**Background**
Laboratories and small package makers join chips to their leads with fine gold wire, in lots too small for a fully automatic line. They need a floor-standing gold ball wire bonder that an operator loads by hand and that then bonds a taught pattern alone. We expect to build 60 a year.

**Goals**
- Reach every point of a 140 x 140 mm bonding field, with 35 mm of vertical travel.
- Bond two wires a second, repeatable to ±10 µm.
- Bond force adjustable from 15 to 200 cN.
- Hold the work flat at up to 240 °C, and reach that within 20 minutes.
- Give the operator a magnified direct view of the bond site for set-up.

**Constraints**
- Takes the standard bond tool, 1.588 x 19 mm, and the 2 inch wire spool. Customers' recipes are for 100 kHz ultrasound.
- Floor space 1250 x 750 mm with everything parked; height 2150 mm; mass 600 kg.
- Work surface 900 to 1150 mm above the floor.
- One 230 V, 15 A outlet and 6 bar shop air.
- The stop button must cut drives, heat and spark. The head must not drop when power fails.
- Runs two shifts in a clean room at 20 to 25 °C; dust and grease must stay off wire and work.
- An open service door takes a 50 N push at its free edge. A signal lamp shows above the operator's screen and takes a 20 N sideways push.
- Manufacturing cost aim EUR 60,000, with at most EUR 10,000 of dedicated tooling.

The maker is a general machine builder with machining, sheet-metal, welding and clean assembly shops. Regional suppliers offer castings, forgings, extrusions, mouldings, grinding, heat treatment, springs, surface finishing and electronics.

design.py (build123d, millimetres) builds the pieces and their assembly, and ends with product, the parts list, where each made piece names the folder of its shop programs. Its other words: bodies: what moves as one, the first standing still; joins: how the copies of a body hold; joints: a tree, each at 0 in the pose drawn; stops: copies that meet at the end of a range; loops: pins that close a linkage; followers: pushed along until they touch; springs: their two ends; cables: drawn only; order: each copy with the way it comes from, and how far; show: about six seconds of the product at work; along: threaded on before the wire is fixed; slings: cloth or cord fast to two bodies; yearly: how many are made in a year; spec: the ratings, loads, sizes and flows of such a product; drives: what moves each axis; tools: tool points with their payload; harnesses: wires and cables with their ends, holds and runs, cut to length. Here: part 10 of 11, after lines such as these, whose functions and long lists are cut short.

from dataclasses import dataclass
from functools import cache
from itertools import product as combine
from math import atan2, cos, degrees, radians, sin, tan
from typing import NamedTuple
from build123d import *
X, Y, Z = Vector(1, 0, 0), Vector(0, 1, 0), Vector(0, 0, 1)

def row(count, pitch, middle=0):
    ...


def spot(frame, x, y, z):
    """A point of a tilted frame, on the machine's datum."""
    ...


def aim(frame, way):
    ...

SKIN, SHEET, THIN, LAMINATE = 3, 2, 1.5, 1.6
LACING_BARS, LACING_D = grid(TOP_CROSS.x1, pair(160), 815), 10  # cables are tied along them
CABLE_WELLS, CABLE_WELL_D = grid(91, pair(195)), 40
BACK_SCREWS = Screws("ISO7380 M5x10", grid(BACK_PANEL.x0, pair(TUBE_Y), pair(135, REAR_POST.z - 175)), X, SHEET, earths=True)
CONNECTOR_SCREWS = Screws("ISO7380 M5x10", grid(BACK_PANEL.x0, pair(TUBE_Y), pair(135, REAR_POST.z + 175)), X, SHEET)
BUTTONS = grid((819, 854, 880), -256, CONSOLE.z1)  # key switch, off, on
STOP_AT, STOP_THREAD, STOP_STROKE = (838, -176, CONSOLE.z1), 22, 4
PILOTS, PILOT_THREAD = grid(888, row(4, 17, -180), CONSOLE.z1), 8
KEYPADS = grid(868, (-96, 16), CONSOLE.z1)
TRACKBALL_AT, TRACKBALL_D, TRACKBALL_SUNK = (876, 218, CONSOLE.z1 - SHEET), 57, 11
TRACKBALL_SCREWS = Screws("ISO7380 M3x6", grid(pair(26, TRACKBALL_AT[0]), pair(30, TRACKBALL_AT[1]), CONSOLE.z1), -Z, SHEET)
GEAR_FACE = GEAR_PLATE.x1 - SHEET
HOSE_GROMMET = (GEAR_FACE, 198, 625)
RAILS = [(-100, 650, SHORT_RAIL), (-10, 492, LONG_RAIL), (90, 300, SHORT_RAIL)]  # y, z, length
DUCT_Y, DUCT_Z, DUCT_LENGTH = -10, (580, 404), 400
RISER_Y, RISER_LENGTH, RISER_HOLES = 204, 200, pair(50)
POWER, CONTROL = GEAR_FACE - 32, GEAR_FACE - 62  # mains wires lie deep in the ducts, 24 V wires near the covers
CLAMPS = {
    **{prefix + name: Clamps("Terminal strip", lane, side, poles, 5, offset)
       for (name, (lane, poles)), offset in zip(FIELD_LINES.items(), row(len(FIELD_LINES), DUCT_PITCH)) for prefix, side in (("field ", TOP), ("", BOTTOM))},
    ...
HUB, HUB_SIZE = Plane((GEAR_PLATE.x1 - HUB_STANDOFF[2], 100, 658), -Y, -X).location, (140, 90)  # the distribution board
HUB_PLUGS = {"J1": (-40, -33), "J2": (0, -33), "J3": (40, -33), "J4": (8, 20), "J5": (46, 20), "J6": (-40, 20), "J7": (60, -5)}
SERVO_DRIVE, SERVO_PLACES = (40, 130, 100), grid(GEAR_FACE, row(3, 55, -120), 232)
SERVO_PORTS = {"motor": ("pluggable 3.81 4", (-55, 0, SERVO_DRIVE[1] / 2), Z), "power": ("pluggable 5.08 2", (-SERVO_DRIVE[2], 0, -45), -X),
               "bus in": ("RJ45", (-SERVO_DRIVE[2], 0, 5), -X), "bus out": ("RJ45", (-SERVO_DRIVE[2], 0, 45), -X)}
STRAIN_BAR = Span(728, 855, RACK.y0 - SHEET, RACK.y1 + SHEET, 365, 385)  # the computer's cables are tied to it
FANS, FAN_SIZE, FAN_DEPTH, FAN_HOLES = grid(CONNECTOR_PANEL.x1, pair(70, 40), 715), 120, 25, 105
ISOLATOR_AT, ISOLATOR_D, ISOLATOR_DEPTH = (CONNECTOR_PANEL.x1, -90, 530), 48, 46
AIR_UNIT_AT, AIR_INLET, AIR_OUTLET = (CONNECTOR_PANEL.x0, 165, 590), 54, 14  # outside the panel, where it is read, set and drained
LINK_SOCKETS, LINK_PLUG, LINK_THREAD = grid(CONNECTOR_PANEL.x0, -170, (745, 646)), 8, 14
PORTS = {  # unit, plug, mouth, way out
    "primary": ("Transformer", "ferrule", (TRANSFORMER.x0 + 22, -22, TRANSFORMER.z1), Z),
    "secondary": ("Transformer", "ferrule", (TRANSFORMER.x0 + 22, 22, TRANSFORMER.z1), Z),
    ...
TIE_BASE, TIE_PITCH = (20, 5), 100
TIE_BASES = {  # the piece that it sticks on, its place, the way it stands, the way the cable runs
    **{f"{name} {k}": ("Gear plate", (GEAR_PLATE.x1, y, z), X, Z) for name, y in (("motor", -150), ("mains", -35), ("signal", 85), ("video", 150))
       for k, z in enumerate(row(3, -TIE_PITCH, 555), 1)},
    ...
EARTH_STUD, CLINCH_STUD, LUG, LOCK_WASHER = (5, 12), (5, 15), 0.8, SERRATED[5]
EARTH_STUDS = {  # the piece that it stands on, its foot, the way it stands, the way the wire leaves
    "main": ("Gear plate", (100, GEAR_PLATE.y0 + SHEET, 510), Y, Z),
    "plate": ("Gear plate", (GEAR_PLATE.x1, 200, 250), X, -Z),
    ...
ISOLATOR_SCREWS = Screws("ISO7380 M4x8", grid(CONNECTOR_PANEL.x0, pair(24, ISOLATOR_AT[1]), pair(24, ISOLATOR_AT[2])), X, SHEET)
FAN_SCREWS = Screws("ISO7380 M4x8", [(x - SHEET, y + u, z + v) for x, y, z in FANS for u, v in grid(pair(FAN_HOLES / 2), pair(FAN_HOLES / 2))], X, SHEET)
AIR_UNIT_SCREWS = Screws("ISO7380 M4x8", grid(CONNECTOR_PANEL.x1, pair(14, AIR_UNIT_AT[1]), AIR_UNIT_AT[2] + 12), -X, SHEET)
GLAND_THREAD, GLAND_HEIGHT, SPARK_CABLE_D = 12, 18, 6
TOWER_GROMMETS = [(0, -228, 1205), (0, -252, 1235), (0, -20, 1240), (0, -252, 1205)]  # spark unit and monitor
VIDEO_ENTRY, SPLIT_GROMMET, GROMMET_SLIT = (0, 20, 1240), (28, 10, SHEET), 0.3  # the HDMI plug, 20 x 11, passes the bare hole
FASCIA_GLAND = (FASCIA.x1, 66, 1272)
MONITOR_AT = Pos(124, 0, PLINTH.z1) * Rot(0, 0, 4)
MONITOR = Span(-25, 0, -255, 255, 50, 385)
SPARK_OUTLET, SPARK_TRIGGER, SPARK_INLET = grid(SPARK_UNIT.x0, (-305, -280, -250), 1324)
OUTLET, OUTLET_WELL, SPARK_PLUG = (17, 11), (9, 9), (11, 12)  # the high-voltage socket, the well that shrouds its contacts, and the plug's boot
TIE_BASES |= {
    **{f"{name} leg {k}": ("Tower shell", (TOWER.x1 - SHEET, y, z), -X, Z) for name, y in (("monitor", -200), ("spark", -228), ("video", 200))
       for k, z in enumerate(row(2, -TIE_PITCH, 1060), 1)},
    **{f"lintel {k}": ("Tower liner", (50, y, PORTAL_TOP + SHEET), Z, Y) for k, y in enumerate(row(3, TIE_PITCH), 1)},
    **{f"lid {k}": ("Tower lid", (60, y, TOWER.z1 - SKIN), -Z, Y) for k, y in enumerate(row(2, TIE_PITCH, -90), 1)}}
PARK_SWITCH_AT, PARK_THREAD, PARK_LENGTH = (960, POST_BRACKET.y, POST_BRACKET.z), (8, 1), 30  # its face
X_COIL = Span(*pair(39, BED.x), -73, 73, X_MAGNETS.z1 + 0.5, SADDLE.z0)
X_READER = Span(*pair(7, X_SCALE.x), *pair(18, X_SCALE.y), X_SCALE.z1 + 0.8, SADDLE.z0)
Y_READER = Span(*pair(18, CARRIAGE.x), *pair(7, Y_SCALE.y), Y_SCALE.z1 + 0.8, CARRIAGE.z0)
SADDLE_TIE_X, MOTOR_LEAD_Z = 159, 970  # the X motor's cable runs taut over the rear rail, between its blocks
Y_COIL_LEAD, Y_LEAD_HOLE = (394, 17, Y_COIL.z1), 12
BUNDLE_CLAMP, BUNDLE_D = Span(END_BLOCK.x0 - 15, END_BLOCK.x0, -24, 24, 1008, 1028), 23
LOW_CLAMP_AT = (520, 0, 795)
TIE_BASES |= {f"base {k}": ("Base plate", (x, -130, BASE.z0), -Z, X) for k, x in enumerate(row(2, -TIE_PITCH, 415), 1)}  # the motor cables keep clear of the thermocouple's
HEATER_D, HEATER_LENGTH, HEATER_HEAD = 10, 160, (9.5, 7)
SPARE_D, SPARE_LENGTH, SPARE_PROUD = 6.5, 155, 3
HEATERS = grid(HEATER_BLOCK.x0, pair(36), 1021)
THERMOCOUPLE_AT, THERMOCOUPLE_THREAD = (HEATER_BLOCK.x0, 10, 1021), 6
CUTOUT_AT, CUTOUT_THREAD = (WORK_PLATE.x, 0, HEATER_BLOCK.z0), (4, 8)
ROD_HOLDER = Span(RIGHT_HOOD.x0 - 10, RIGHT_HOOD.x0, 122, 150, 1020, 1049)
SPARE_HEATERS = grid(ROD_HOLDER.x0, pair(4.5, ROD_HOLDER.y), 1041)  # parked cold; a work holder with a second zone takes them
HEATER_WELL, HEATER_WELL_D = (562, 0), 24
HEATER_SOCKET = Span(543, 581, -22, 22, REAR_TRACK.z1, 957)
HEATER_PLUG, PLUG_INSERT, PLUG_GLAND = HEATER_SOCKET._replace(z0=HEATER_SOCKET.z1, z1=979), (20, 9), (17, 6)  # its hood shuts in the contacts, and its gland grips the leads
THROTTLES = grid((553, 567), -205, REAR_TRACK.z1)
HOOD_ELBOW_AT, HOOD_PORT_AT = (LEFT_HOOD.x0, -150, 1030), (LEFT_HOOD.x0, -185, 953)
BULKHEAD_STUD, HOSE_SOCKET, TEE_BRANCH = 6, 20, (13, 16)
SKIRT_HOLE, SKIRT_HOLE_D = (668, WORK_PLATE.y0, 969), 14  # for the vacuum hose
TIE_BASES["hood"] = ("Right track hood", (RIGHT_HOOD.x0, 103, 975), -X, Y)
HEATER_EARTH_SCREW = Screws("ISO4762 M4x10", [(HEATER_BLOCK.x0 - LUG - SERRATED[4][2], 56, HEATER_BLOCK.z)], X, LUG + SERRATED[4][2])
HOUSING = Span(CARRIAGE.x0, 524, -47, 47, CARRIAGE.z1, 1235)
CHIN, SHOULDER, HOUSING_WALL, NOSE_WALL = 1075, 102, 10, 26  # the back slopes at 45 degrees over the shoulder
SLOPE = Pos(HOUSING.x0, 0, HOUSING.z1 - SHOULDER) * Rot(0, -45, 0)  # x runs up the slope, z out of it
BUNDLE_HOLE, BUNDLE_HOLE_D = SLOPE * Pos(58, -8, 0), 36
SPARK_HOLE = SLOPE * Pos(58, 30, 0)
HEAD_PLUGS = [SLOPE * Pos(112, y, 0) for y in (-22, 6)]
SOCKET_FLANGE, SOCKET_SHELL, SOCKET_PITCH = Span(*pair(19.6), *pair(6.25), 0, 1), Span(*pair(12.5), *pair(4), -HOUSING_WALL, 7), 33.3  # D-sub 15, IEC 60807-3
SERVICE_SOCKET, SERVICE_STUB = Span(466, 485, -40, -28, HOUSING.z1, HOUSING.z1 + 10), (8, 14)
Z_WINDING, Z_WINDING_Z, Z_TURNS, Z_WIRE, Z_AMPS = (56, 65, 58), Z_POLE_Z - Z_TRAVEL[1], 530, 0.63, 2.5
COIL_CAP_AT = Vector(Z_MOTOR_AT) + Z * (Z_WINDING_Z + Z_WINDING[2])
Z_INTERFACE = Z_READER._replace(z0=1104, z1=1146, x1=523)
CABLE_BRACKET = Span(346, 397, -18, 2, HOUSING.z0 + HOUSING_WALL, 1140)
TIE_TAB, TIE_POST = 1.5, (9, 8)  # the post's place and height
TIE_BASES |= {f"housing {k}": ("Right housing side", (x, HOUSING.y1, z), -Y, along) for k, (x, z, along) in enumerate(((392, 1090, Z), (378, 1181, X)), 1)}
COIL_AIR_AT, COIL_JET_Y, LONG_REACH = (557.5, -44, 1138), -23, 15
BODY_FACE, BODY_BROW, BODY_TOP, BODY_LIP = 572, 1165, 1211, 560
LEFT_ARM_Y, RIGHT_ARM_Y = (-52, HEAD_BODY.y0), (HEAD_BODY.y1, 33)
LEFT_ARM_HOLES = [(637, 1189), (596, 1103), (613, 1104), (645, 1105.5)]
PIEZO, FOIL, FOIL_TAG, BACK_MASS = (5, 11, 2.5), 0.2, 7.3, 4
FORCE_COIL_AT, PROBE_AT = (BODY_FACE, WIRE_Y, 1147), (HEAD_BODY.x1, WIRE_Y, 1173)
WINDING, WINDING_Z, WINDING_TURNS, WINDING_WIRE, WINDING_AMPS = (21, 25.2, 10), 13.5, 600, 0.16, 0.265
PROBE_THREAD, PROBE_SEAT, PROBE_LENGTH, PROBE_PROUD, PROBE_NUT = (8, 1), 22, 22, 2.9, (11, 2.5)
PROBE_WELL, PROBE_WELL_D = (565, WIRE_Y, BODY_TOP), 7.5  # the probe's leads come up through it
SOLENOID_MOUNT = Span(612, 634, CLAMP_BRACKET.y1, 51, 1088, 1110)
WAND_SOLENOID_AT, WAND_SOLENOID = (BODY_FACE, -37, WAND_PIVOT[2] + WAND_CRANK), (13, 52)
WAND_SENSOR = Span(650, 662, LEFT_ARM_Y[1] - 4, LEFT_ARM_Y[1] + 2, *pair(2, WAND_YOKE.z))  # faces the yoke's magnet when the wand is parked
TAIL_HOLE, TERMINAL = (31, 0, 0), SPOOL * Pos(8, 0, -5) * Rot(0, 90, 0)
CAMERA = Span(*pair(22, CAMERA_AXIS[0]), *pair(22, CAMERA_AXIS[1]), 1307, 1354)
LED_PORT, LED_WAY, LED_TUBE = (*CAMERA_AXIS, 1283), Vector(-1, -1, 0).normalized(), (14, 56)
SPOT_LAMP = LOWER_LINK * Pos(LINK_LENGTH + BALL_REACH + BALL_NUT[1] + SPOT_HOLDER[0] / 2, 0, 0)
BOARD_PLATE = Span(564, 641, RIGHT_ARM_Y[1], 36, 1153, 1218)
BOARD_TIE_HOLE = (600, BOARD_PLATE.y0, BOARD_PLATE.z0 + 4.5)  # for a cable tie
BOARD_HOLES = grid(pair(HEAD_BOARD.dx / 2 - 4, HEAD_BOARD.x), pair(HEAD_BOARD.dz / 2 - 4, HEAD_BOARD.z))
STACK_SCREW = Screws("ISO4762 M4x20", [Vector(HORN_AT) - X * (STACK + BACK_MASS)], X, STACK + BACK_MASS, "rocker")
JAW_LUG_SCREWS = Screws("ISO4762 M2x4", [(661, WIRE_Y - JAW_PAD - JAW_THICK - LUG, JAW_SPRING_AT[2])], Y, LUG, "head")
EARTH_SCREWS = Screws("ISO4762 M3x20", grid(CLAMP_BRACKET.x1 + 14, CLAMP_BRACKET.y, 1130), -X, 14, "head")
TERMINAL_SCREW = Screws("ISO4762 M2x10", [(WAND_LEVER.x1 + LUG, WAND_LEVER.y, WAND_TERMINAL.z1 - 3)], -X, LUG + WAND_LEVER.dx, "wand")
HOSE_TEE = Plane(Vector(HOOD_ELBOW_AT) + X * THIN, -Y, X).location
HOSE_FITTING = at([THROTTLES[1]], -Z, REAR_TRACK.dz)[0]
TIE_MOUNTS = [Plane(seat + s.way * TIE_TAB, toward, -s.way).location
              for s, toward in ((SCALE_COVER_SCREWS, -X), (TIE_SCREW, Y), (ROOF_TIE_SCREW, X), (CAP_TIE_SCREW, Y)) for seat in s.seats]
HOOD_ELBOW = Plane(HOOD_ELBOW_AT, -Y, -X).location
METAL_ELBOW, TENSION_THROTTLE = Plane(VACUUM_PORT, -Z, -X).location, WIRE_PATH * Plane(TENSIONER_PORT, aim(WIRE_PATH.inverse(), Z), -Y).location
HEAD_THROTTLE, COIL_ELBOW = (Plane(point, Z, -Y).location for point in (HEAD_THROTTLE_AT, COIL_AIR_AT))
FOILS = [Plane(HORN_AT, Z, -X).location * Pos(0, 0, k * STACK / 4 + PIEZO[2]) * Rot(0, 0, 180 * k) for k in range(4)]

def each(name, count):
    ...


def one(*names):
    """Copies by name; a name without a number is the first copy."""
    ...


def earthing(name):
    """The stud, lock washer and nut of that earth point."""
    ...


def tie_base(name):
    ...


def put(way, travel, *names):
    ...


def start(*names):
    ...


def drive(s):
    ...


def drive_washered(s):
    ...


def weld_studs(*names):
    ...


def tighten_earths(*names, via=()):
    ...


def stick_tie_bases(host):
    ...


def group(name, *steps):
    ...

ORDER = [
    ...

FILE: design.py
    # Back panels
    group("connector panel", start("Connector panel"), *weld_studs("panel"), put(X, 40, *each("Fan", 2), "Isolator"), drive(FAN_SCREWS), put(-X, 40, "Air unit"), drive(AIR_UNIT_SCREWS),
          drive(ISOLATOR_SCREWS), put(-X, 20, "Grommet-1", *each("Link socket", 2)), put(X, 20, *each("Link nut", 2)), *stick_tie_bases("Connector panel")),
    put(-X, 80, "@connector panel"), drive(CONNECTOR_SCREWS), *tighten_earths("panel", via=[-Z * 120, -X * 60]), put(-X, 20, "Back panel"), *drive_washered(BACK_SCREWS),
    put(-X, 30, "Mains plug", "Plug pin", *each("Plug blade", 2)), put(Z, 60, "Scale cover"),
]


def motor(name, fixed, moving, rated, peak, speed):
    return {"joint": name, "by": one(fixed, moving), "rated": rated, "peak": peak, "speed": speed, "brake": False}


def stop(name, value, *between):
    return {"joint": name, "at": value, "between": one(*between)}


# ---------------------------------------------------------------- Wiring

def end(on, by, point, out, **more):
    return {"on": one(on)[0], "by": by, "at": list(point), "out": list(out), **more}


def hold(how, copy, point, along):
    return {how: one(copy)[0], "at": list(point), "along": list(along)}


def breakout(point, along):
    return {"at": list(point), "along": list(along)}


def cable(kind, d, start, finish, **more):
    return {"kind": kind, "d": d, "from": start, "to": finish, **more}


def cores(*nets):
    """Pin to like pin; each is a net, its colour and its amps."""
    return [[net, str(pin), str(pin), colour, amps] for pin, (net, colour, amps) in enumerate(nets, 1)]


def elbow_end(copy, place, reach=8):
    return end(copy, "fitting", spot(place, 18, 0, reach), aim(place, X))


def tied(k, d, along=Z):
    return hold("tie", f"Tie mount-{k}", spot(TIE_MOUNTS[k - 1], TIE_POST[0] + 1.2 + d / 2, 0, TIE_POST[1]), along)


def port(name, **more):
    unit, plug, mouth, out = PORTS[name]
    return end(unit, plug, mouth, out, row=list(Y), **more)


def servo_port(k, name, **more):
    plug, mouth, out = SERVO_PORTS[name]
    return end(f"Servo drive-{k}", plug, Vector(SERVO_PLACES[k - 1]) + Vector(mouth), out, row=list(Y), **more)


def clamps(name):
    c = CLAMPS[name]
    return end(c.unit, "ferrule", c.mouth, Z * c.side, row=list(Y), pitch=c.pitch)


def hub(ref):
    return {"board": "Distribution board-1", "ref": ref}


def console(ref, **more):
    return {"board": "Console board-1", "ref": ref, **more}


def head_board(ref, **more):
    return {"board": "Head board-1", "ref": ref, **more}


def earth(name):
    _, foot, way, toward = EARTH_STUDS[name]
    return end(earthing(name)[0], "ring M5", foot, toward, row=list(way))


def based(name, d):
    """A tie round a bundle of that size on a tie base."""
    _, point, way, along = TIE_BASES[name]
    return hold("tie", tie_base(name), Vector(point) + way * (TIE_BASE[1] + d / 2), along)


def in_tower(name, d):
    """Such a tie, closed before the tower's back goes on."""
    return {**based(name, d), "after": "@tower"}


def stuck(how, copy, point, along):
    return {"by": how, "on": one(copy)[0], **breakout(point, along)}


def laced(k, x, d):
    """A tie round a bundle of that size under a lacing bar."""
    _, y, z = LACING_BARS[k - 1]
    return hold("tie", f"Lacing bar-{k}", (x, y, z - (LACING_D + d) / 2), X)


def on_strain_bar(y, d):
    return hold("tie", "Strain bar", (STRAIN_BAR.x1 + d / 2, y, STRAIN_BAR.z), Y)


def covered(cover, *via):
    return {"via": list(via), "cover": cover}


def tie_row(name, count):
    """The stretch of a run along a row of tie bases."""
    return [item for k in range(count) for item in (TIE_PITCH + 0.5, f"{name} {k + 1}")][1:]


def in_ducts(lane, drops, corner=6):
    """Breakouts and runs of a harness along the upper duct, down the riser and back along the lower duct. Each drop is the point at which an end's wires come free.
    Mains and 24 V share the ducts: each trunk has a spiral wrap of its own."""
    stations = {}
    for name, point in drops.items():
        level = 0 if point.Z > RAILS[1][1] else 1
        stations.setdefault((level, round(point.Y)), []).append(name)
    order = sorted(stations, key=lambda s: (s[0], -s[1] if s[0] else s[1]))
    places = {s: Vector(lane, s[1], DUCT_Z[s[0]]) for s in order}
    forks = {s: f"duct {s[0] + 1} at {s[1]}" for s in order if s in order[1:-1] or len(stations[s]) > 1}
    runs = [{"via": [fork, round((drops[name] - places[s]).length + 1), name], "dressed": True} for s, fork in forks.items() for name in stations[s]]
    for a, b in zip(order, order[1:]):
        first, last = (forks.get(s, stations[s][0]) for s in (a, b))
        riser = [Vector(lane, RISER_Y, z) for z in DUCT_Z if a[0] != b[0]]
        way = [*[drops[n] for n in [first] if n in drops], places[a], *riser, places[b], *[drops[n] for n in [last] if n in drops]]
        length = round(sum((q - p).length for p, q in zip(way, way[1:])) - corner * (len(way) - 2))
        shares = {"Riser duct-1": DUCT_Z[0] - DUCT_Z[1], "Duct-1": RISER_Y - a[1]} if riser else {f"Duct-{a[0] + 1}": abs(a[1] - b[1])}
        duct = max(shares, key=shares.get)
        runs.append({**covered("spiral", first, length, *map(list, way[1:-1]), last), "dressed": True, **({"in": duct} if shares[duct] > length / 2 else {})})
    return {fork: breakout(places[s], Y) for s, fork in forks.items()}, runs


def by_pin(nets, amps):
    """Pin to like pin, in the colours of DIN 47100."""
    colours = ("white", "brown", "green", "yellow", "grey", "pink", "blue", "red", "black", "violet", "grey-pink", "red-blue")
    return cores(*[(net, colour, amps.get(net, 0.05)) for net, colour in zip(nets, colours)])


def pair_of_wires(net, size, colours, first, pin, second, amps):
    return [[f"{net}{sign}", f"{first}.{pin + k}", f"{second}.{k + 1}", f"{size} {colours[k]}", amps] for k, sign in enumerate("+-")]


VALVE_NETS, LAMP_NETS = [f"VALVE{k}" for k in range(1, 5)], ["GREEN", "AMBER", "RED"]
KEY_ROWS, KEY_COLUMNS = [f"ROW{k}" for k in range(1, 5)], [f"COL{k}" for k in range(1, 11)]
HUB_PINS = {  # the nets of each plug, from pin 1 on
    "J1": ["+24V", "0V"],
    "J2": ["RUN", "S11", "S12", "S21", "S22", "+24V_CTL", "START", "0V", "READY", "0V", "+24V_CTL", "0V", "RS485A", "RS485B"],
    "J3": [*LAMP_NETS, "+24V_OUT"],
    "J4": ["+24V_IO", "0V", *[f"SET_{net}" for net in VALVE_NETS + LAMP_NETS], "READY", "RS485A", "RS485B"],
    "J5": [*VALVE_NETS, "+24V_OUT"],
    "J6": ["+24V_CTL", "RUN", "START", "S11", "STOP1", "S21", "STOP2", "+24V_OUT", "0V"],
    "J7": ["+24V_FAN", "0V", "+24V_FAN", "0V", "STOP1", "STOP2", "S12", "S22"]}
CONSOLE_PINS = {
    "J1": HUB_PINS["J6"],
    "J2": ["+24V_CTL", "RUN", "RUN", "START", "S11", "STOP1", "S21", "STOP2"],
    "J3": [net for k in range(1, 5) for net in ("+24V_OUT", f"PILOT{k}")],
    "J4": KEY_ROWS + KEY_COLUMNS[:5],
    "J5": KEY_ROWS + KEY_COLUMNS[5:],
    "J6": ["VBUS", "D-", "D+", "0V"]}


def phases(axis, amps):
    return cores(*[(f"{axis} {phase}", colour, amps) for phase, colour in zip("UVW", ("brown", "black", "grey"))], ("PE", "green-yellow", 0))


BOARD_PINS = {
    "J1": ["+24V", "0V", "PRESS", "LIFT", "CLAMP", "WAND", "TOUCH+", "TOUCH-", "PARKED", "LIGHT"],
    "J2": ["COIL+", "COIL-", "+24V", "JAW", "+24V", "FIRE"],
    "J3": ["US+", "US-"],
    "J4": ["+24V", "0V", "PROBE", "LED+", "LED-"],
    "J5": ["US+", "US-", "HALL", "0V"]}
HEAD_CORES = [[net, a, b, "black", amps] for net, a, b, _, amps in by_pin(BOARD_PINS["J1"], {"+24V": 0.9, "0V": 0.9})]  # numbered cores
Z_CORES = cores(("Z+", "brown", Z_AMPS), ("Z-", "white", Z_AMPS))


def head_socket(k):
    return end(f"Head socket-{k}", "solder", spot(HEAD_PLUGS[k - 1], 0, 0, SOCKET_SHELL.z0), aim(SLOPE, -Z), row=list(aim(SLOPE, X)), pitch=2.8)


def from_board(ref, *wires):
    """One wire from each pin of a plug on the head board; each is its far end, its colour and its amps."""
    return [[net, f"{ref}.{pin}", to, f"AWG28 {colour}", amps] for pin, (net, (to, colour, amps)) in enumerate(zip(BOARD_PINS[ref], wires), 1)]


HEAD_HARNESS = {
    "name": "Head", "after": "Thumb screw-1",
    "ends": {"light": port("fibre"), "io": port("io", fitted_in_place=True), **{name: port(name) for name in ("ultrasound", "video", "valve 1", "valve 2", "valve 3")},
             **{f"{a} count": port(f"{a} count", fitted_in_place=True, keyed="by a blanked pin") for a in "xyz"},
             **{f"{a} drive": servo_port(k, "motor", keyed="by coding pins") for k, a in enumerate("xyz", 1)},
             "x motor": end("X coil", "solder", (X_COIL.x0, 0, MOTOR_LEAD_Z), -X, after="X coil-1"),
             "x reader": end("X reader", "lead", (X_READER.x, X_READER.y0, 968), -Y),
             "y motor": end("Y coil", "solder", Y_COIL_LEAD, Z, fitted_in_place=True, after="@carriage"),
             "y reader": end("Y reader", "solder", (Y_READER.x, Y_READER.y, Y_READER.z1), (0, -1, 1), fitted_in_place=True, after="Y reader-1"),
             "z jacket": {"by": "strip", "body": "carriage", **breakout((392, -13, 1156), (4, -1, 1))}, "z motor": head_socket(1),
             "z reader": end("Reader plug", "lead", (Z_INTERFACE.x, Z_INTERFACE.y, Z_INTERFACE.z0 - 28), -Z),
             "spot": end("Light ferrule", "lead", spot(SPOT_LAMP, 0, 0, 26), Z),
             "jacket": {"by": "strip", "body": "head", **breakout((566, 52, 1200), (1, 1, -3))},
             "board": head_board("J1"), "horn": head_board("J3"),
             "camera": end("Camera", "solder", (CAMERA.x - 4, CAMERA.y0, CAMERA.z1 - 10), (0, -1, -0.3)),  # to the cups of the camera's own plug
             "horn air": elbow_end("Head throttle", HEAD_THROTTLE),
             "wire air": elbow_end("Tension throttle", TENSION_THROTTLE),
             "coil air": elbow_end("Long elbow", COIL_ELBOW, LONG_REACH)},
    "holds": {"low": hold("by", "Bundle clamp-3", LOW_CLAMP_AT, X),
              **{f"post {k}": based(f"left post {k}", 16) for k in (1, 2, 3)}, "rack 1": on_strain_bar(-135, 16), "rack 2": on_strain_bar(-50, 14),
              **{f"base {k}": based(f"base {k}", 13) for k in (1, 2)}, **{f"gear {k}": based(f"motor {k}", 13) for k in (1, 2, 3)},
              "hoses": breakout((500, -12, 570), (1, 0, 2)), "side": based("housing 1", 9),
              "slot": breakout((BUNDLE_CLAMP.x0, 0, 925), Z),
              "groove end": {**hold("tie", "Saddle", (SADDLE_TIE_X, 0, 972.5), X), "after": "@saddle"}, "groove": breakout((206, 0, MOTOR_LEAD_Z), X),
              "saddle": hold("by", "Bundle clamp-1", (BUNDLE_CLAMP.x0, 0, BUNDLE_CLAMP.z), Z),
              "housing": hold("tie", "Cable bracket", (CABLE_BRACKET.x0 + 6, CABLE_BRACKET.y, CABLE_BRACKET.z1 + BUNDLE_D / 2), X),
              "low tie": tied(1, 4.5), "top tie": tied(2, 4.5), "plate": tied(3, 10),
              "roof": hold("tie", "Tie mount-4", (417.5, 0, 1208), (1, 0, 1.4)), "neck": breakout((447, 0, 1259), (1, 0, 2.2)),
              "arm": hold("tie", "Left arm", (611, LEFT_ARM_Y[0] - 3.6, 1206), X)},
    "runs": [["light", 620, [850, 95, 540], [760, 60, 720], "low"],
             covered("braid", "low", 400, [700, -90, 785], *tie_row("post", 3), 170, [862, -184, 402], "rack 1", 86, "rack 2"), ["rack 1", 130, "ultrasound"],
             *[["rack 1", length, f"{a} count"] for a, length in zip("xyz", (185, 170, 185))], ["rack 2", 175, "io"], ["rack 2", 200, "video"],
             covered("braid", "low", 300, [600, -65, 795], [545, -128, 835], *tie_row("base", 2), 258, [275, -148, 785], *tie_row("gear", 3)),
             *[["gear 3", length, [230, y, 355], f"{a} drive"] for a, (_, y, _), length in zip("xyz", SERVO_PLACES, (190, 194, 206))],
             *[[f"valve {k}", length, "hoses"] for k, length in enumerate((121, 118, 121), 1)], covered("spiral", "hoses", 335, [600, -6, 720], "low"),
             covered("spiral", "low", 490, [230, 0, 795], [125, 0, 870], "slot", 94, "saddle"),
             ["slot", 76, "groove end", 47.3, "groove", 53, "x reader"], ["groove", 90.2, "x motor"],
             covered("ties", "saddle", 396, [134, -3, 1092], [162, -6, 1145], [196, -8, 1190], [245, -8, 1208], list(BUNDLE_HOLE.position), "housing"),
             ["housing", 105, [392, 14, 1138], "side", 72, "y motor"], ["housing", 42, "z jacket", 95, [398, -24, 1178], "z motor"],
             ["side", 135, [372, 28, 1058], [343, 26, 1048], [339, 48, 1022], "y reader"],
             covered("ties", "housing", 96, "roof", 59.2, "neck"),
             ["neck", 482, [460, 12, 1310], [490, 22, 1366], [579, 30, 1403], [680, 36, 1339], [700, 38, 1269], "spot"],
             covered("grey braid", "neck", 235, [456, 24, 1300], [480, 48, 1336], [545, 36, 1322], "plate", 72, [563, 40, 1225], "jacket"),
             ["jacket", 65, [580, 62, 1178], "board"], ["jacket", 60, [574, 62, 1172], "horn"],
             ["neck", 165, [468, 35, 1290], [488, 72, 1250], "top tie", 34, "low tie", 155, [482, 76, 1080], [498, 68, 1052], "z reader"],
             ["neck", 265, [478, -20, 1300], [515, -40, 1314], [552, -56, 1286], [566, -64, 1238], "arm", 190, [648, -64, 1228], [668, -84, 1300], "camera"],
             ["neck", 235, [462, -18, 1286], [488, -40, 1296], [520, -54, 1274], [540, -60, 1235], "horn air"],
             ["neck", 250, [462, -12, 1290], [492, -30, 1302], [528, -46, 1280], [551, -58, 1235], "coil air"],
             ["neck", 285, [470, -12, 1298], [507, -35, 1320], [553, -54, 1327], [598, -58, 1316], [630, -50, 1288], "wire air"]],
    "wires": [[net, f"jacket.{pin}", f"board.{pin}", "AWG26 black", amps] for net, pin, _, _, amps in HEAD_CORES]
           + [[net, f"z jacket.{pin}", f"z motor.{pin}", f"0.5 mm2 {colour}", amps] for net, pin, _, colour, amps in Z_CORES],
    "cables": [cable("black fibre light guide", 4.5, "light", "spot"),
               cable("coax", 2.5, "ultrasound", "horn", amps=0.3),
               cable("10x0.14 screened robot cable", 6.5, "io", "jacket", cores=HEAD_CORES),
               cable("black robot camera cable", 7, "video", "camera", amps=0.2),
               *[cable("grey encoder robot cable", 4.5, f"{a} count", f"{a} reader", amps=0.2) for a in "xyz"],
               cable("4x0.5 screened robot cable", 6, "x drive", "x motor", cores=phases("X", 4.5)),
               cable("4x0.5 screened robot cable", 6, "y drive", "y motor", cores=phases("Y", 3)),
               cable("2x0.5 screened robot cable", 5, "z drive", "z jacket", cores=Z_CORES),
               cable("red PU hose", 6, "valve 1", "horn air"), cable("turquoise PU hose", 6, "valve 2", "coil air"), cable("black PU hose", 6, "valve 3", "wire air")]}
Z_MOTOR_HARNESS = {
    "name": "Z motor", "after": "Thumb screw-1",
    "ends": {"socket": head_socket(2), "coil": end("Z motor coil", "lead", COIL_CAP_AT + (X + Y).normalized() * Z_WINDING[1] / 2, Z, row=list(X - Y)),
             "service": end("Service socket", "solder", (SERVICE_SOCKET.x, SERVICE_SOCKET.y, HOUSING.z1 - SERVICE_STUB[1]), (-1, -0.3, -1))},
    "holds": {"side": based("housing 2", 4), "cap": tied(5, 3.3, X), "roof": stuck("tape", "Housing frame", (410, -40, HOUSING.z1 - HOUSING_WALL - 2), X)},
    "runs": [covered("twisted", "socket", 72, "side", 89, [415, 38, 1174], "cap", 32, "coil"),
             covered("twisted", "socket", 108, [368, -8, 1204], "roof", 68, "service")],
    "wires": [[net, f"socket.{pin}", f"{to}.{pin}", f"AWG22 silicone {colour}", amps] for net, pin, _, colour, amps in Z_CORES for to in ("coil", "service")]}
ACTUATOR_HARNESS = {
    "name": "Bond head", "after": "Thumb screw-1",
    "ends": {"J2": head_board("J2"), "J5": head_board("J5"), "parked": end("Wand sensor", "lead", (WAND_SENSOR.x0, WAND_SENSOR.y, WAND_SENSOR.z), (-1, 0, 1)),
             "force": end("Force coil", "lead", Vector(FORCE_COIL_AT) + Vector(WINDING_Z + WINDING[2] - 1, WINDING[1] / 2, 0), Y, row=list(Z)),
             "clamp": end("Clamp solenoid", "lead", (SOLENOID_MOUNT.x - 5.5, SOLENOID_MOUNT.y1 + 3.2, SOLENOID_MOUNT.z), (-1, 0.3, 0)),
             "wand": end("Wand solenoid", "lead", Vector(WAND_SOLENOID_AT) + Vector(17, 0, WAND_SOLENOID[0] / 2), Z),
             "earth": end("Earth post", "solder", EARTH_SCREWS.seats[0] + Vector(-7, -3, 0), -Y),  # to a tag under the post
             **{f"foil {k}": end(f"Stack electrode-{k}", "solder", spot(foil, 0, FOIL_TAG, FOIL / 2), aim(foil, Y) + Z * 3, after=STACK_SCREW.copies[0]) for k, foil in enumerate(FOILS, 1)}},
    "holds": {"tie": hold("tie", "Hex standoff-2", (BOARD_HOLES[2][0], 53, BOARD_HOLES[2][1] - 4.8), -Y),
              "fan": hold("tie", "Board plate", (BOARD_TIE_HOLE[0], BOARD_PLATE.y, BOARD_PLATE.z0 - 1.8), (-1, -1, 0)), "stack": breakout((586, 4, 1098), (0, -3, -1))},
    "runs": [["J2", 70, [630, 68, 1180], "tie"], ["J5", 85, [622, 72, 1182], "tie"], covered("sleeve", "tie", 41, [617, 46, 1154], "fan"),
             ["fan", 35, "force"], ["fan", 91, [596, 12, 1134], [595, -8, 1126], [590, -28, 1130], "wand"],
             ["fan", 88, [598, 24, 1140], [598, 42, 1122], [604, 58, 1104], "clamp"], ["fan", 118, [618, 12, 1142], [628, -24, 1132], "parked"], ["fan", 84, [615, 16, 1140], [645, 14, 1132], "earth"],
             covered("twisted", "fan", 72, [590, 18, 1132], [586, 17, 1108], "stack"), *[["stack", length, f"foil {k}"] for k, length in enumerate((22, 32, 18, 30), 1)]],
    "wires": [*from_board("J2", ("force.1", "black", 0.6), ("force.2", "black", 0.6), ("clamp.1", "red", 0.1), ("clamp.2", "black", 0.1), ("wand.1", "black", 0.6), ("wand.2", "black", 0.6)),
              *from_board("J5", ("foil 1.1", "red", 0.15), ("foil 2.1", "black", 0.15), ("parked.3", "white", 0.01), ("earth.1", "black", 0)),
              ["+24V", "J2.3", "parked.1", "AWG28 white", 0.01], ["0V", "J5.4", "parked.2", "AWG28 white", 0.01],
              *from_board("J5", ("foil 3.1", "red", 0.15), ("foil 4.1", "black", 0.15))]}
SENSOR_HARNESS = {
    "name": "Head sensors", "after": "Thumb screw-1",
    "ends": {"J4": head_board("J4", fitted_in_place=True), "probe": end("Touchdown probe", "lead", Vector(PROBE_AT) + X * (PROBE_PROUD - PROBE_LENGTH), -X),
             "led": end("Lens tube", "solder", Vector(LED_PORT) + LED_WAY * LED_TUBE[1], LED_WAY, fitted_in_place=True)},
    "holds": {"top": stuck("glue", "Head body", (PROBE_WELL[0], 8, BODY_TOP + 1.5), Y)},
    "runs": [["J4", 85, [582, 56, 1220], [572, 34, 1224], "top", 62, [*PROBE_WELL[:2], 1200], "probe"], covered("twisted", "top", 165, [570, -30, 1222], [600, -50, 1240], [622, -72, 1268], "led")],
    "wires": from_board("J4", ("probe.1", "brown", 0.02), ("probe.2", "blue", 0.02), ("probe.3", "black", 0.01), ("led.1", "black", 0.02), ("led.2", "black", 0.02))}
SPARK_CORES = cores(("SPARK", "red", 0.03), ("RETURN", "black", 0.03))

SPARK_HARNESS = {
    "name": "Spark",
    "ends": {"unit": end("Spark outlet", "mould", Vector(SPARK_OUTLET) - X * (OUTLET[1] + SPARK_PLUG[1]), -X, drawn="Spark lead plug-1"),
             "tower": {"by": "strip", **breakout((-10, *TOWER_GROMMETS[1][1:]), X)},
             "housing": {"by": "strip", "body": "carriage", **breakout((380, 28, 1160), (1, 0, 0.6))},
             "wand": end("Wand terminal", "ring M2", TERMINAL_SCREW.seats[0] - X * LUG, -Y, row=list(X)),
             "clamp": end("Fixed jaw", "ring M2", JAW_LUG_SCREWS.mouths[0], Z, row=list(-Y)), "tail": end("Wire terminal", "solder", spot(TERMINAL, 0, -3, 14), (0, -1, -1))},
    "holds": {"fascia": hold("by", "Cable gland-1", Vector(FASCIA_GLAND) + X * 10, X), "slope": hold("by", "Cable gland-2", spot(SPARK_HOLE, 0, 0, 10), aim(SLOPE, Z)),
              **{f"lid {k}": in_tower(f"lid {k}", SPARK_CABLE_D) for k in (1, 2)},
              "arm": hold("tie", "Left arm", (612, LEFT_ARM_Y[0] - 2.3, 1171), (-2, 0, -1.1)),
              "tip": hold("tie", "Left arm", (LEFT_ARM_HOLES[-1][0], LEFT_ARM_Y[0] - 1.5, 1109.5), X)},
    "runs": [["unit", 138, [-32, -303, 1304], [-37, -285, 1260], "tower", 150, [22, -250, 1235], *tie_row("lid", 2), 145, [80, 55, 1272], "fascia",
              620, [215, 66, 1268], [252, 62, 1215], [236, 58, 1169], [200, 56, 1157], [162, 52, 1184], [152, 48, 1226], [173, 44, 1266], [210, 40, 1278], [246, 36, 1262], "slope", 100, "housing"],
             covered("sleeve", "housing", 375, [418, 20, 1205], [436, 15, 1235], [462, 2, 1293], [499, -30, 1306], [544, -50, 1289], [577, -62, 1254], [616, -64, 1206], "arm"),
             covered("sleeve", "arm", 100, [604, -56, 1150], [622, -55, 1120], "tip"), ["tip", 88, [676, -58, 1108], [692, -62, 1094], [686, -56, 1079], "wand"],
             ["arm", 120, [610, -44, 1148], [645, -20, 1136], "clamp", 195, [650, -14, 1170], [634, -25, 1215], [628, -24, 1258], "tail"]],
    "wires": [*[[net, f"unit.{pin}", f"tower.{pin}", f"AWG22 silicone 5 kV {colour}", amps] for net, pin, _, colour, amps in SPARK_CORES],
              ["SPARK", "housing.1", "wand.1", "AWG22 silicone 5 kV black", 0.03], ["RETURN", "housing.2", "clamp.1", "AWG22 silicone 5 kV black", 0.03],
              ["RETURN", "clamp.1", "tail.1", "AWG26 silicone white", 0.03]],
    "cables": [cable("2x0.25 black robot cable, 5 kV", SPARK_CABLE_D, "tower", "housing", cores=SPARK_CORES)]}
HEATER_HARNESS = {
    "name": "Heater", "after": "@work holder",
    "ends": {"socket": end("Heater socket", "heavy-duty 8", (*HEATER_WELL, HEATER_PLUG.z1 + PLUG_GLAND[1]), Z, drawn="Heater plug-1", amps=10, fitted_in_place=True),
             **{f"rod {k}": end(f"Cartridge head-{k}", "lead", Vector(point) - X * HEATER_HEAD[1], -X) for k, point in enumerate(HEATERS, 1)},
             **{f"rod {k + 2}": end(f"Thin cartridge heater-{k}", "lead", Vector(point) - X * SPARE_PROUD, -X) for k, point in enumerate(SPARE_HEATERS, 1)},
             "sensor": end("Thermocouple", "lead", Vector(THERMOCOUPLE_AT) - X * 10, -X),
             "cutout": end("Heat cutout", "weld", Vector(CUTOUT_AT) - Vector(8, 0, 9), -X, row=list(Y), pitch=4, after="Heat cutout-1"),
             "earth": end("Heater block", "ring M4", HEATER_EARTH_SCREW.mouths[0], -Z, row=list(-X))},
    "holds": {"fork": breakout((HEATER_WELL[0] - 4, 0, HEATER_PLUG.z1 + 20), Z), "pair": breakout((HEATER_WELL[0] - 6, ROD_HOLDER.y, 1022), Z),
              "hood": based("hood", 5)},
    "runs": [covered("sleeve", "socket", 15, "fork"), *[covered("sleeve", "fork", 72, [556, y / 2, 1028], f"rod {k}") for k, (_, y, _) in enumerate(HEATERS, 1)], ["fork", 37, "sensor"],
             covered("sleeve", "fork", 115, [590, 0, 1002], "cutout"), ["fork", 75, [574, 30, 1000], "earth"],
             covered("sleeve", "fork", 140, [553, 40, 1008], [570, 75, 980], "hood", 78, "pair"), *[covered("sleeve", "pair", 36, f"rod {k}") for k in (3, 4)]],
    "wires": [["HEAT", "socket.1", "cutout.1", "AWG20 PTFE brown", 2.6], ["PE", "socket.3", "earth.1", "AWG20 PTFE green-yellow"],
              *[["RODS", "cutout.2", f"rod {k}.1", "AWG20 PTFE black", 1.3] for k in (1, 2)], *[["N", "socket.2", f"rod {k}.2", "AWG20 PTFE blue", 1.3] for k in (1, 2)],
              *[[net, f"socket.{6 + pole}", f"rod {k}.{pole}", "AWG20 PTFE black", 1.3] for k in (3, 4) for pole, net in enumerate(("ZONE2", "ZONE2 N"), 1)],
              *pair_of_wires("TC", "AWG24 PTFE", ("green", "white"), "socket", 5, "sensor", 0)]}


def mains(amps):
    return cores(("L", "brown", amps), ("N", "blue", amps), ("PE", "green-yellow", 0))


def lane_clamps(lane):
    return [name for name, c in CLAMPS.items() if c.lane == lane and not name.startswith("field") and name not in HEAT_CLAMPS]


def drops(names):
    return {name: CLAMPS[name].mouth + Z * CLAMPS[name].side * 5 for name in names}


MAINS_AMPS = 7.8  # with both heaters on and all three motors at their rated current
HEAT_CLAMPS = ("controller out", "relay input")
HEAT_HOLDS, HEAT_RUNS = in_ducts(CONTROL, drops(HEAT_CLAMPS))
HEAT_COMMAND = {"name": "Heat command", "after": "End stop-3", "ends": {name: clamps(name) for name in HEAT_CLAMPS}, "holds": HEAT_HOLDS, "runs": HEAT_RUNS,
                "wires": pair_of_wires("FIRE", "0.5 mm2", ("violet", "white"), HEAT_CLAMPS[0], 1, HEAT_CLAMPS[1], 0.02)}

# Bridges in the terminal strip join all earths, all neutrals behind the transformer (earthed there), and the live blocks of monitor, computer, generator and light source.
# Comb bars join the inlets of breakers 2 to 4, and those of the contactor's three poles.
POWER_HOLDS, POWER_RUNS = in_ducts(POWER, drops(lane_clamps(POWER)))
MAINS_HARNESS = {
    "name": "Mains", "after": "End stop-3",
    "ends": {**{name: clamps(name) for name in lane_clamps(POWER)}, "earth": earth("main"), "panel earth": earth("panel"),
             "isolator": end("Isolator", "ferrule", Vector(ISOLATOR_AT) + Vector(32, 0, 27), Z, row=list(Y), pitch=8)},
    "holds": {**POWER_HOLDS, "flange": based("isolator", 9)},
    "runs": [*POWER_RUNS, ["flange", 75, "earth"], covered("sleeve", "duct 1 at -180", 100, "flange", 215, [70, -150, 610], "isolator"), ["flange", 190, "panel earth"]],
    "wires": [*[[net, a, b, f"1.5 mm2 {colour}", MAINS_AMPS] for net, a, b, colour in (
                  ("L", "cord.1", "isolator.1", "brown"), ("N", "cord.2", "isolator.3", "blue"), ("L1", "isolator.2", "filter in.1", "black"), ("N1", "isolator.4", "filter in.2", "blue"),
                  ("L2", "filter out.1", "breakers in.1", "black"), ("N2", "filter out.2", "primary.2", "blue"), ("L3", "breakers out.1", "primary.1", "black"),
                  ("L4", "secondary.1", "breakers in.2", "black"))],
              *[["PE", a, b, "1.5 mm2 green-yellow"] for a, b in (("cord.3", "earth.1"), ("monitor.3", "filter in.3"), ("spark.3", "panel earth.1"))],
              *[[net, a, b, f"0.75 mm2 {colour}", amps] for net, a, b, colour, amps in (
                  ("POWER", "breakers out.2", "contactor in.1", "black", 5), ("UNITS", "breakers out.3", "computer.1", "black", 2.4),
                  ("LOGIC", "breakers out.4", "logic supply.1", "black", 0.5), ("DRIVES", "contactor out.1", "drive supply.1", "black", 2.2),
                  ("HEATERS", "contactor out.2", "relay load.1", "black", 2.6), ("HEAT", "relay load.2", "heater.1", "black", 2.6),
                  ("SPARK", "contactor out.3", "spark.1", "black", 0.2), ("N4", "generator.2", "drive supply.2", "blue", 2.2), ("N4", "light.2", "logic supply.2", "blue", 0.5),
                  ("PE", "generator.3", "drive supply.3", "green-yellow", 0), ("PE", "light.3", "logic supply.3", "green-yellow", 0))]]}

# The key switch and the off button feed the safety relay (RUN). Its two channels run through the stop switch and the line link; the on button starts it
# through the contactor's mirror contact. One of its contacts feeds the contactor's coil, the other tells the computer (READY).
HUB_DROPS = {ref: spot(HUB, *HUB_PLUGS[ref], 12) for ref in ("J1", "J2", "J3")}
CONTROL_HOLDS, CONTROL_RUNS = in_ducts(CONTROL, drops(lane_clamps(CONTROL)) | HUB_DROPS)
SWITCHGEAR_PINS = [*[f"safety in.{pin}" for pin in range(1, 7)], "coil.3", "safety out.1", "safety out.3", "coil.2", *[f"controller in.{pin}" for pin in range(1, 5)]]
CONTROL_HARNESS = {
    "name": "Control", "after": "End stop-3",
    "ends": {**{name: clamps(name) for name in lane_clamps(CONTROL)}, **{ref: hub(ref) for ref in HUB_DROPS}},
    "holds": CONTROL_HOLDS, "runs": CONTROL_RUNS,
    "wires": [*[[net, f"J1.{pin}", f"24 V.{pin}", f"1.5 mm2 {colour}", 2.5] for pin, (net, colour) in enumerate(zip(HUB_PINS["J1"], ("red", "white")), 1)],
              *[[net, f"J2.{pin}", clamp, "0.5 mm2 violet", 0.3] for pin, (net, clamp) in enumerate(zip(HUB_PINS["J2"], SWITCHGEAR_PINS), 1)],
              *[[net, f"J3.{pin}", f"lamp.{pin}", "AWG22 violet", 0.15] for pin, net in enumerate(HUB_PINS["J3"], 1)],
              ["RESET", "coil.4", "safety in.7", "0.5 mm2 violet", 0.05], ["COIL", "safety out.2", "coil.1", "0.5 mm2 violet", 0.25],
              *pair_of_wires("TC", "AWG24", ("green", "white"), "controller in", 5, "sensor", 0)]}
UNIT_AMPS = {"computer": 1.3, "generator": 0.2, "light": 0.7}
UNIT_HARNESS = {
    "name": "Unit mains", "after": "@gear",
    "ends": {**{f"field {name}": clamps(f"field {name}") for name in (*UNIT_AMPS, "primary", "secondary")}, **{name: port(name) for name in UNIT_AMPS},
             **{name: port(name, pitch=7.5) for name in ("primary", "secondary")}},
    "holds": {f"tie {k}": based(f"mains {k}", d) for k, d in enumerate((17, 17, 14), 1)},
    "runs": [*[[f"field {name}", 150, [GEAR_FACE, 0.6 * CLAMPS[name].mouth.Y - 14, 724], "tie 1"] for name in (*UNIT_AMPS, "primary", "secondary")],
             tie_row("tie", 3), ["tie 2", 285, "generator"], ["tie 2", 360, [380, 70, 485], "light"],
             ["tie 3", 170, "primary"], ["tie 3", 180, "secondary"], ["tie 3", 365, [262, -60, 330], [290, -120, 250], "computer"]],
    "cables": [*[cable("3x0.75 black cable", 6, f"field {name}", name, cores=mains(amps)) for name, amps in UNIT_AMPS.items()],
               *[cable("3x1.5 grey cable", 7, f"field {name}", name, cores=mains(MAINS_AMPS)) for name in ("primary", "secondary")]]}
SIGNAL_HARNESS = {
    "name": "Signals", "after": "@gear",
    "ends": {"J4": hub("J4"), "J5": hub("J5"), "computer": port("machine io"), "valves": port("pilots")},
    "holds": {f"tie {k}": based(f"signal {k}", d) for k, d in enumerate((11.5, 11.5, 8), 1)},
    "runs": [["J4", 202, [GEAR_FACE, 90, 736], "tie 1"], ["J5", 167, [GEAR_FACE, 64, 728], "tie 1"], [*tie_row("tie", 3), 260, "computer"], ["tie 2", 275, "valves"]],
    "cables": [cable("12x0.25 twisted-pair grey cable", 8, "J4", "computer", cores=by_pin(HUB_PINS["J4"], {"+24V_IO": 1, "0V": 1})),
               cable("5x0.25 grey cable", 5, "J5", "valves", cores=by_pin(HUB_PINS["J5"], {"+24V_OUT": 0.2}))]}
PANEL_HARNESS = {
    "name": "Connector panel", "after": "@connector panel",
    "ends": {"J7": hub("J7"), **{f"fan {k}": end(f"Fan-{k}", "lead", (x + 15, y + 40, z - FAN_SIZE / 2), -Z) for k, (x, y, z) in enumerate(FANS, 1)},
             **{f"link {k}": end(f"Link socket-{k}", "solder", Vector(point) + X * 14, X) for k, point in enumerate(LINK_SOCKETS, 1)}},
    "holds": {"tie 1": based("panel 1", 6), "tie 2": based("panel 2", 4)},
    "runs": [covered("braid", "J7", 290, [120, 70, 620], [50, 85, 625], "tie 1"), ["tie 1", 55, "fan 1"], ["tie 1", 135, "fan 2"],
             covered("braid", "tie 1", 141, "tie 2"), ["tie 2", 90, "link 2"], ["tie 2", 175, [45, -140, 690], "link 1"]],
    "wires": [[net, f"J7.{pin}", to, f"AWG24 {colour}", 0.13] for pin, (net, to, colour) in enumerate(zip(
        HUB_PINS["J7"], [f"{name} {k}.{pole}" for name in ("fan", "link") for k in (1, 2) for pole in (1, 2)], ["red", "black"] * 2 + ["violet"] * 4), 1)]}
SWITCH_NAMES = ("Key switch", "Off button", "On button")
CONSOLE_HARNESS = {
    "name": "Console", "after": TRACKBALL_SCREWS.copies[0],
    "ends": {"J2": console("J2"), "J3": console("J3"), **{ref: console(ref, keyed="by the length of its branch") for ref in ("J4", "J5")},
             **{f"keypad {k}": end(f"Keypad frame-{k}", "JST XH 9", point, -Z, row=list(X), keyed="by the length of its branch") for k, point in enumerate(KEYPADS, 1)},
             **{name: end(name, "solder", Vector(point) - Z * 36, -Z, pitch=6) for name, point in zip(SWITCH_NAMES, BUTTONS)},
             "stop": end("Stop switch", "solder", Vector(STOP_AT) + Vector(0, 10, -37), Y, row=list(Z), pitch=3),
             **{f"pilot {k}": end(f"Pilot lamp-{k}", "lead", Vector(point) - Z * 20, -Z) for k, point in enumerate(PILOTS, 1)}},
    "holds": {"tie 1": based("console 1", 9), "tie 2": based("console 2", 6.5), "buttons": breakout((835, -222, 876), (1, -2, 0)), "lamps": breakout((872, -135, 880), (1, -1, 0))},
    "runs": [*[covered("braid", ref, length, "tie 1") for ref, length in (("J2", 100), ("J3", 135), ("J4", 85), ("J5", 110))],
             *[covered("braid", "tie 1", length, f"keypad {k}") for k, length in ((2, 85), (1, 150))], covered("braid", "tie 1", 141, "tie 2", 60, "stop"),
             covered("braid", "tie 2", 115, "buttons"), *[["buttons", length, name] for name, length in zip(SWITCH_NAMES, (45, 50, 70))],
             covered("braid", "tie 2", 80, "lamps"), *[["lamps", length, f"pilot {k}"] for k, length in enumerate((90, 75, 55, 40), 1)]],
    "wires": [*[[net, f"J2.{pin}", to, "AWG24 violet", 0.1] for pin, (net, to) in enumerate(zip(
                  CONSOLE_PINS["J2"], ("Key switch.1", "Off button.2", "On button.1", "On button.2", "stop.1", "stop.2", "stop.3", "stop.4")), 1)],
              ["KEYED", "Key switch.2", "Off button.1", "AWG24 violet", 0.1],
              *[[net, f"J3.{k + 1}", f"pilot {k // 2 + 1}.{k % 2 + 1}", f"AWG26 {('red', 'black')[k % 2]}", 0.02] for k, net in enumerate(CONSOLE_PINS["J3"])],
              *[[net, f"{ref}.{pin}", f"keypad {k}.{pin}", "AWG26 grey", 0.001] for k, ref in enumerate(("J4", "J5"), 1) for pin, net in enumerate(CONSOLE_PINS[ref], 1)]]}
CONSOLE_FEED = {
    "name": "Console feed", "after": "@gear",
    "ends": {"hub": hub("J6"), "J1": console("J1"), "J6": console("J6"), "keys": port("keys"), "pointer": port("pointer"),
             "park": end("Park switch", "lead", Vector(PARK_SWITCH_AT) - X * PARK_LENGTH, -X), "park input": port("park input"),
             "trackball": end("Trackball case", "lead", Vector(TRACKBALL_AT) + Vector(0, -36, -32), -Y)},
    "holds": {**{f"bar {k}": laced(2, x, 7) for k, x in enumerate(row(4, 120, 510), 1)}, "well": breakout((875, 130, 835), Z), "fork": breakout((865, 150, 775), (-1, 1, -3)),
              **{f"tie {k}": based(f"right post {k}", 8) for k in (1, 2, 3)}, "rack": on_strain_bar(150, 11), "brace": based("brace", 3)},
    "runs": [["hub", 340, [GEAR_FACE, 140, 728], "bar 1", 121, "bar 2", 121, "bar 3", 121, "bar 4", 195, [780, 160, 765], "fork"], *[[name, 85, "well"] for name in ("J1", "J6", "trackball")],
             ["well", 67, "fork", 140, *tie_row("tie", 3), 150, "rack"], ["rack", 160, "keys"], ["rack", 150, "pointer"],
             ["park", 130, [905, -70, 822], "brace", 165, [900, 95, 845], "well"], ["rack", 175, "park input"]],
    "cables": [cable("9x0.25 grey cable", 7, "hub", "J1", cores=by_pin(HUB_PINS["J6"], {})),
               cable("4x0.14 screened USB cable", 4, "J6", "keys", cores=cores(*zip(CONSOLE_PINS["J6"], ("red", "white", "green", "black"), [0.01] * 4))),
               cable("USB cable", 4, "trackball", "pointer", amps=0.1), cable("black sensor cable", 3, "park", "park input", amps=0.02)]}
HEATER_FEED = {
    "name": "Heater feed", "after": "@work holder",
    "ends": {"socket": end("Heater socket", "lead", (*HEATER_WELL, HEATER_SOCKET.z0 - 10), -Z), "heater": clamps("field heater"), "sensor": clamps("field sensor")},
    "holds": {f"bar {k}": laced(1, x, 9) for k, x in enumerate((480, 340), 1)},
    "runs": [["socket", 305, [*HEATER_WELL, 850], [562, -90, 815], "bar 1", 141, "bar 2"], ["bar 2", 215, [GEAR_FACE, -122, 730], "heater"], ["bar 2", 245, [GEAR_FACE, -106, 730], "sensor"]],
    "cables": [cable("3x0.75 black silicone cable", 6, "socket", "heater", cores=mains(2.6)),
               cable("2x0.22 green thermocouple cable", 4, "socket", "sensor", cores=[["TC+", "5", "1", "green", 0], ["TC-", "6", "2", "white", 0]])]}


def line(name, after, kind, d, first, last, run, holds=(), **more):
    """One cable or hose between two units."""
    return {"name": name, "after": one(after)[0], "ends": {"a": first, "b": last}, "holds": dict(holds), "runs": [["a", *run, "b"]], "cables": [cable(kind, d, "a", "b", **more)]}


def monitor_end(y):
    return end("Monitor", "screw", spot(MONITOR_AT, MONITOR.x0 - 9, y, MONITOR.z0 + 82), -Z)  # a plug in a recess of its back


def strap(name, after, first, last, *run):
    return {"name": name, "after": after, "ends": {"a": earth(first), "b": earth(last)}, "runs": [["a", *run, "b"]], "wires": [["PE", "a.1", "b.1", "4 mm2 flex green-yellow"]]}


RIGHT_WELL = CABLE_WELLS[1]
VIDEO_HARNESS = {
    "name": "Video and trigger", "after": "Monitor-1",
    "ends": {"monitor": monitor_end(48), "spark": end("Spark unit", "M8 4", SPARK_TRIGGER, -X, fitted_in_place=True), "screen": port("screen"), "trigger": port("trigger")},
    "holds": {**{f"leg {k}": in_tower(f"video leg {k}", 9.5) for k in (1, 2)}, **{f"lintel {k}": in_tower(f"lintel {k}", 3.5) for k in (1, 2, 3)},
              "bar": laced(2, 185, 9.5), **{f"tie {k}": based(f"video {k}", 9.5) for k in (1, 2, 3)}},
    "runs": [["monitor", 545, [34, 42, 1368], [-24, 30, 1310], [-26, 22, 1258], list(VIDEO_ENTRY), [60, 70, 1225], "leg 1"],
             ["spark", 350, [-38, -275, 1285], [-30, -258, 1220], list(TOWER_GROMMETS[3]), [42, -190, 1165], *tie_row("lintel", 3), 150, [90, 185, 1148], "leg 1"],
             [*tie_row("leg", 2), 285, [*RIGHT_WELL, 925], [*RIGHT_WELL, 865], "bar", 205, [240, 172, 755], *tie_row("tie", 3), 290, "screen"], ["tie 3", 325, "trigger"]],
    "cables": [cable("black video cable", 7, "monitor", "screen", amps=0.1),
               cable("4x0.14 black cable", 3.5, "spark", "trigger", cores=by_pin(("TRIGGER", "CONTACT", "0V", "NO BALL"), {}))]}
HARNESSES = [
    HEAD_HARNESS, Z_MOTOR_HARNESS, ACTUATOR_HARNESS, SENSOR_HARNESS, SPARK_HARNESS, HEATER_HARNESS, HEATER_FEED, MAINS_HARNESS, CONTROL_HARNESS, HEAT_COMMAND,
    UNIT_HARNESS, SIGNAL_HARNESS, PANEL_HARNESS, CONSOLE_HARNESS, CONSOLE_FEED, VIDEO_HARNESS,
    {"name": "Drive power", "after": "End stop-3", "ends": {"supply": clamps("48 V"), **{f"drive {k}": servo_port(k, "power", keyed="all alike") for k in (1, 2, 3)}},
     "holds": {"fork": breakout((85, -25, 180), Y)},
     "runs": [covered("braid", "supply", 100, "fork"), *[covered("twisted", "fork", length, f"drive {k}") for k, length in enumerate((180, 115, 60), 1)]],
     "wires": [wire for k, amps in enumerate((4.5, 3, 2.5), 1) for wire in pair_of_wires("48V", "2.5 mm2", ("red", "black"), "supply", 2 * k - 1, f"drive {k}", amps)]},
    line("Drive bus", "@gear", "green Cat5 patch cable", 5, port("bus"), servo_port(3, "bus in"), [515, [GEAR_FACE, 95, 190], [100, 50, 165], [55, -20, 215]], amps=0.02),
    *[line(f"Drive link {k}", "End stop-3", "green Cat5 patch cable", 4, servo_port(k + 1, "bus out"), servo_port(k, "bus in"), [100], amps=0.02) for k in (1, 2)],
    line("Generator command", "@floor", "grey serial cable", 5, port("serial"), port("remote"), [240], amps=0.02),
    strap("Frame earth", "@gear", "plate", "frame", 150), strap("Base earth", "@base", "plate front", "base", 160),
    strap("Door earth", "Door washer-2", "post", "door", 300, [840, 160, 255], [900, 115, 250]),
    line("Air supply", "@connector panel", "blue PU hose", 6, end("Air unit", "fitting", Vector(AIR_UNIT_AT) + X * AIR_OUTLET, X), port("air"), [629, list(HOSE_GROMMET), [340, 120, 540]]),
    line("Vacuum feed", "@work holder", "blue PU hose", 6, port("valve 4"), end("Hose fitting", "fitting", spot(HOSE_FITTING, 0, 0, HOSE_SOCKET), -Z),
         [605, [450, 10, 570], [455, -100, 680], [550, -195, 770]]),
    line("Vacuum", "Blanking plug", "turquoise PU hose", 6, end("Throttle head-2", "fitting", Vector(THROTTLES[1]) + Z * 35, Z), elbow_end("Hood elbow", HOOD_ELBOW), [84]),
    line("Stage vacuum", "@left hood", "PTFE hose", 6, end("Hose tee", "fitting", spot(HOSE_TEE, 0, 0, HOSE_SOCKET), X), elbow_end("Metal elbow-1", METAL_ELBOW),
         [285, [665, -140, 1000], list(SKIRT_HOLE), [640, -38, 962], [600, -42, 964]]),
    line("Vacuum bleed", "Hose tee", "blue PU hose", 6, end("Hose tee", "fitting", spot(HOSE_TEE, TEE_BRANCH[1], 0, TEE_BRANCH[0]), aim(HOSE_TEE, X)),
         end("Hose socket", "fitting", Vector(HOOD_PORT_AT) + X * (THIN + HOSE_SOCKET), X), [140]),
    {"name": "Head bridge", "after": "@housing",
     "ends": {f"plug {k}": end(f"Head socket-{k}", "D-sub 15", spot(place, 0, 0, 40), aim(SLOPE, Z), drawn=f"Head plug-{k}") for k, place in enumerate(HEAD_PLUGS, 1)},
     "runs": [covered("grey braid", "plug 1", 72, list(spot(SLOPE, 128, -8, 58)), "plug 2")],
     "wires": [[net, f"plug 1.{pin}", f"plug 2.{pin}", f"0.5 mm2 silicone {colour}", amps] for net, pin, _, colour, amps in Z_CORES]},
    line("Line link", "@connector panel", "black cable", 5,
         *[end(f"Link socket-{k}", "solder", Vector(point) - X * LINK_PLUG, (-1, 0, down)) for k, point, down in zip((1, 2), LINK_SOCKETS, (-1.5, 0))], [122], amps=0.1),
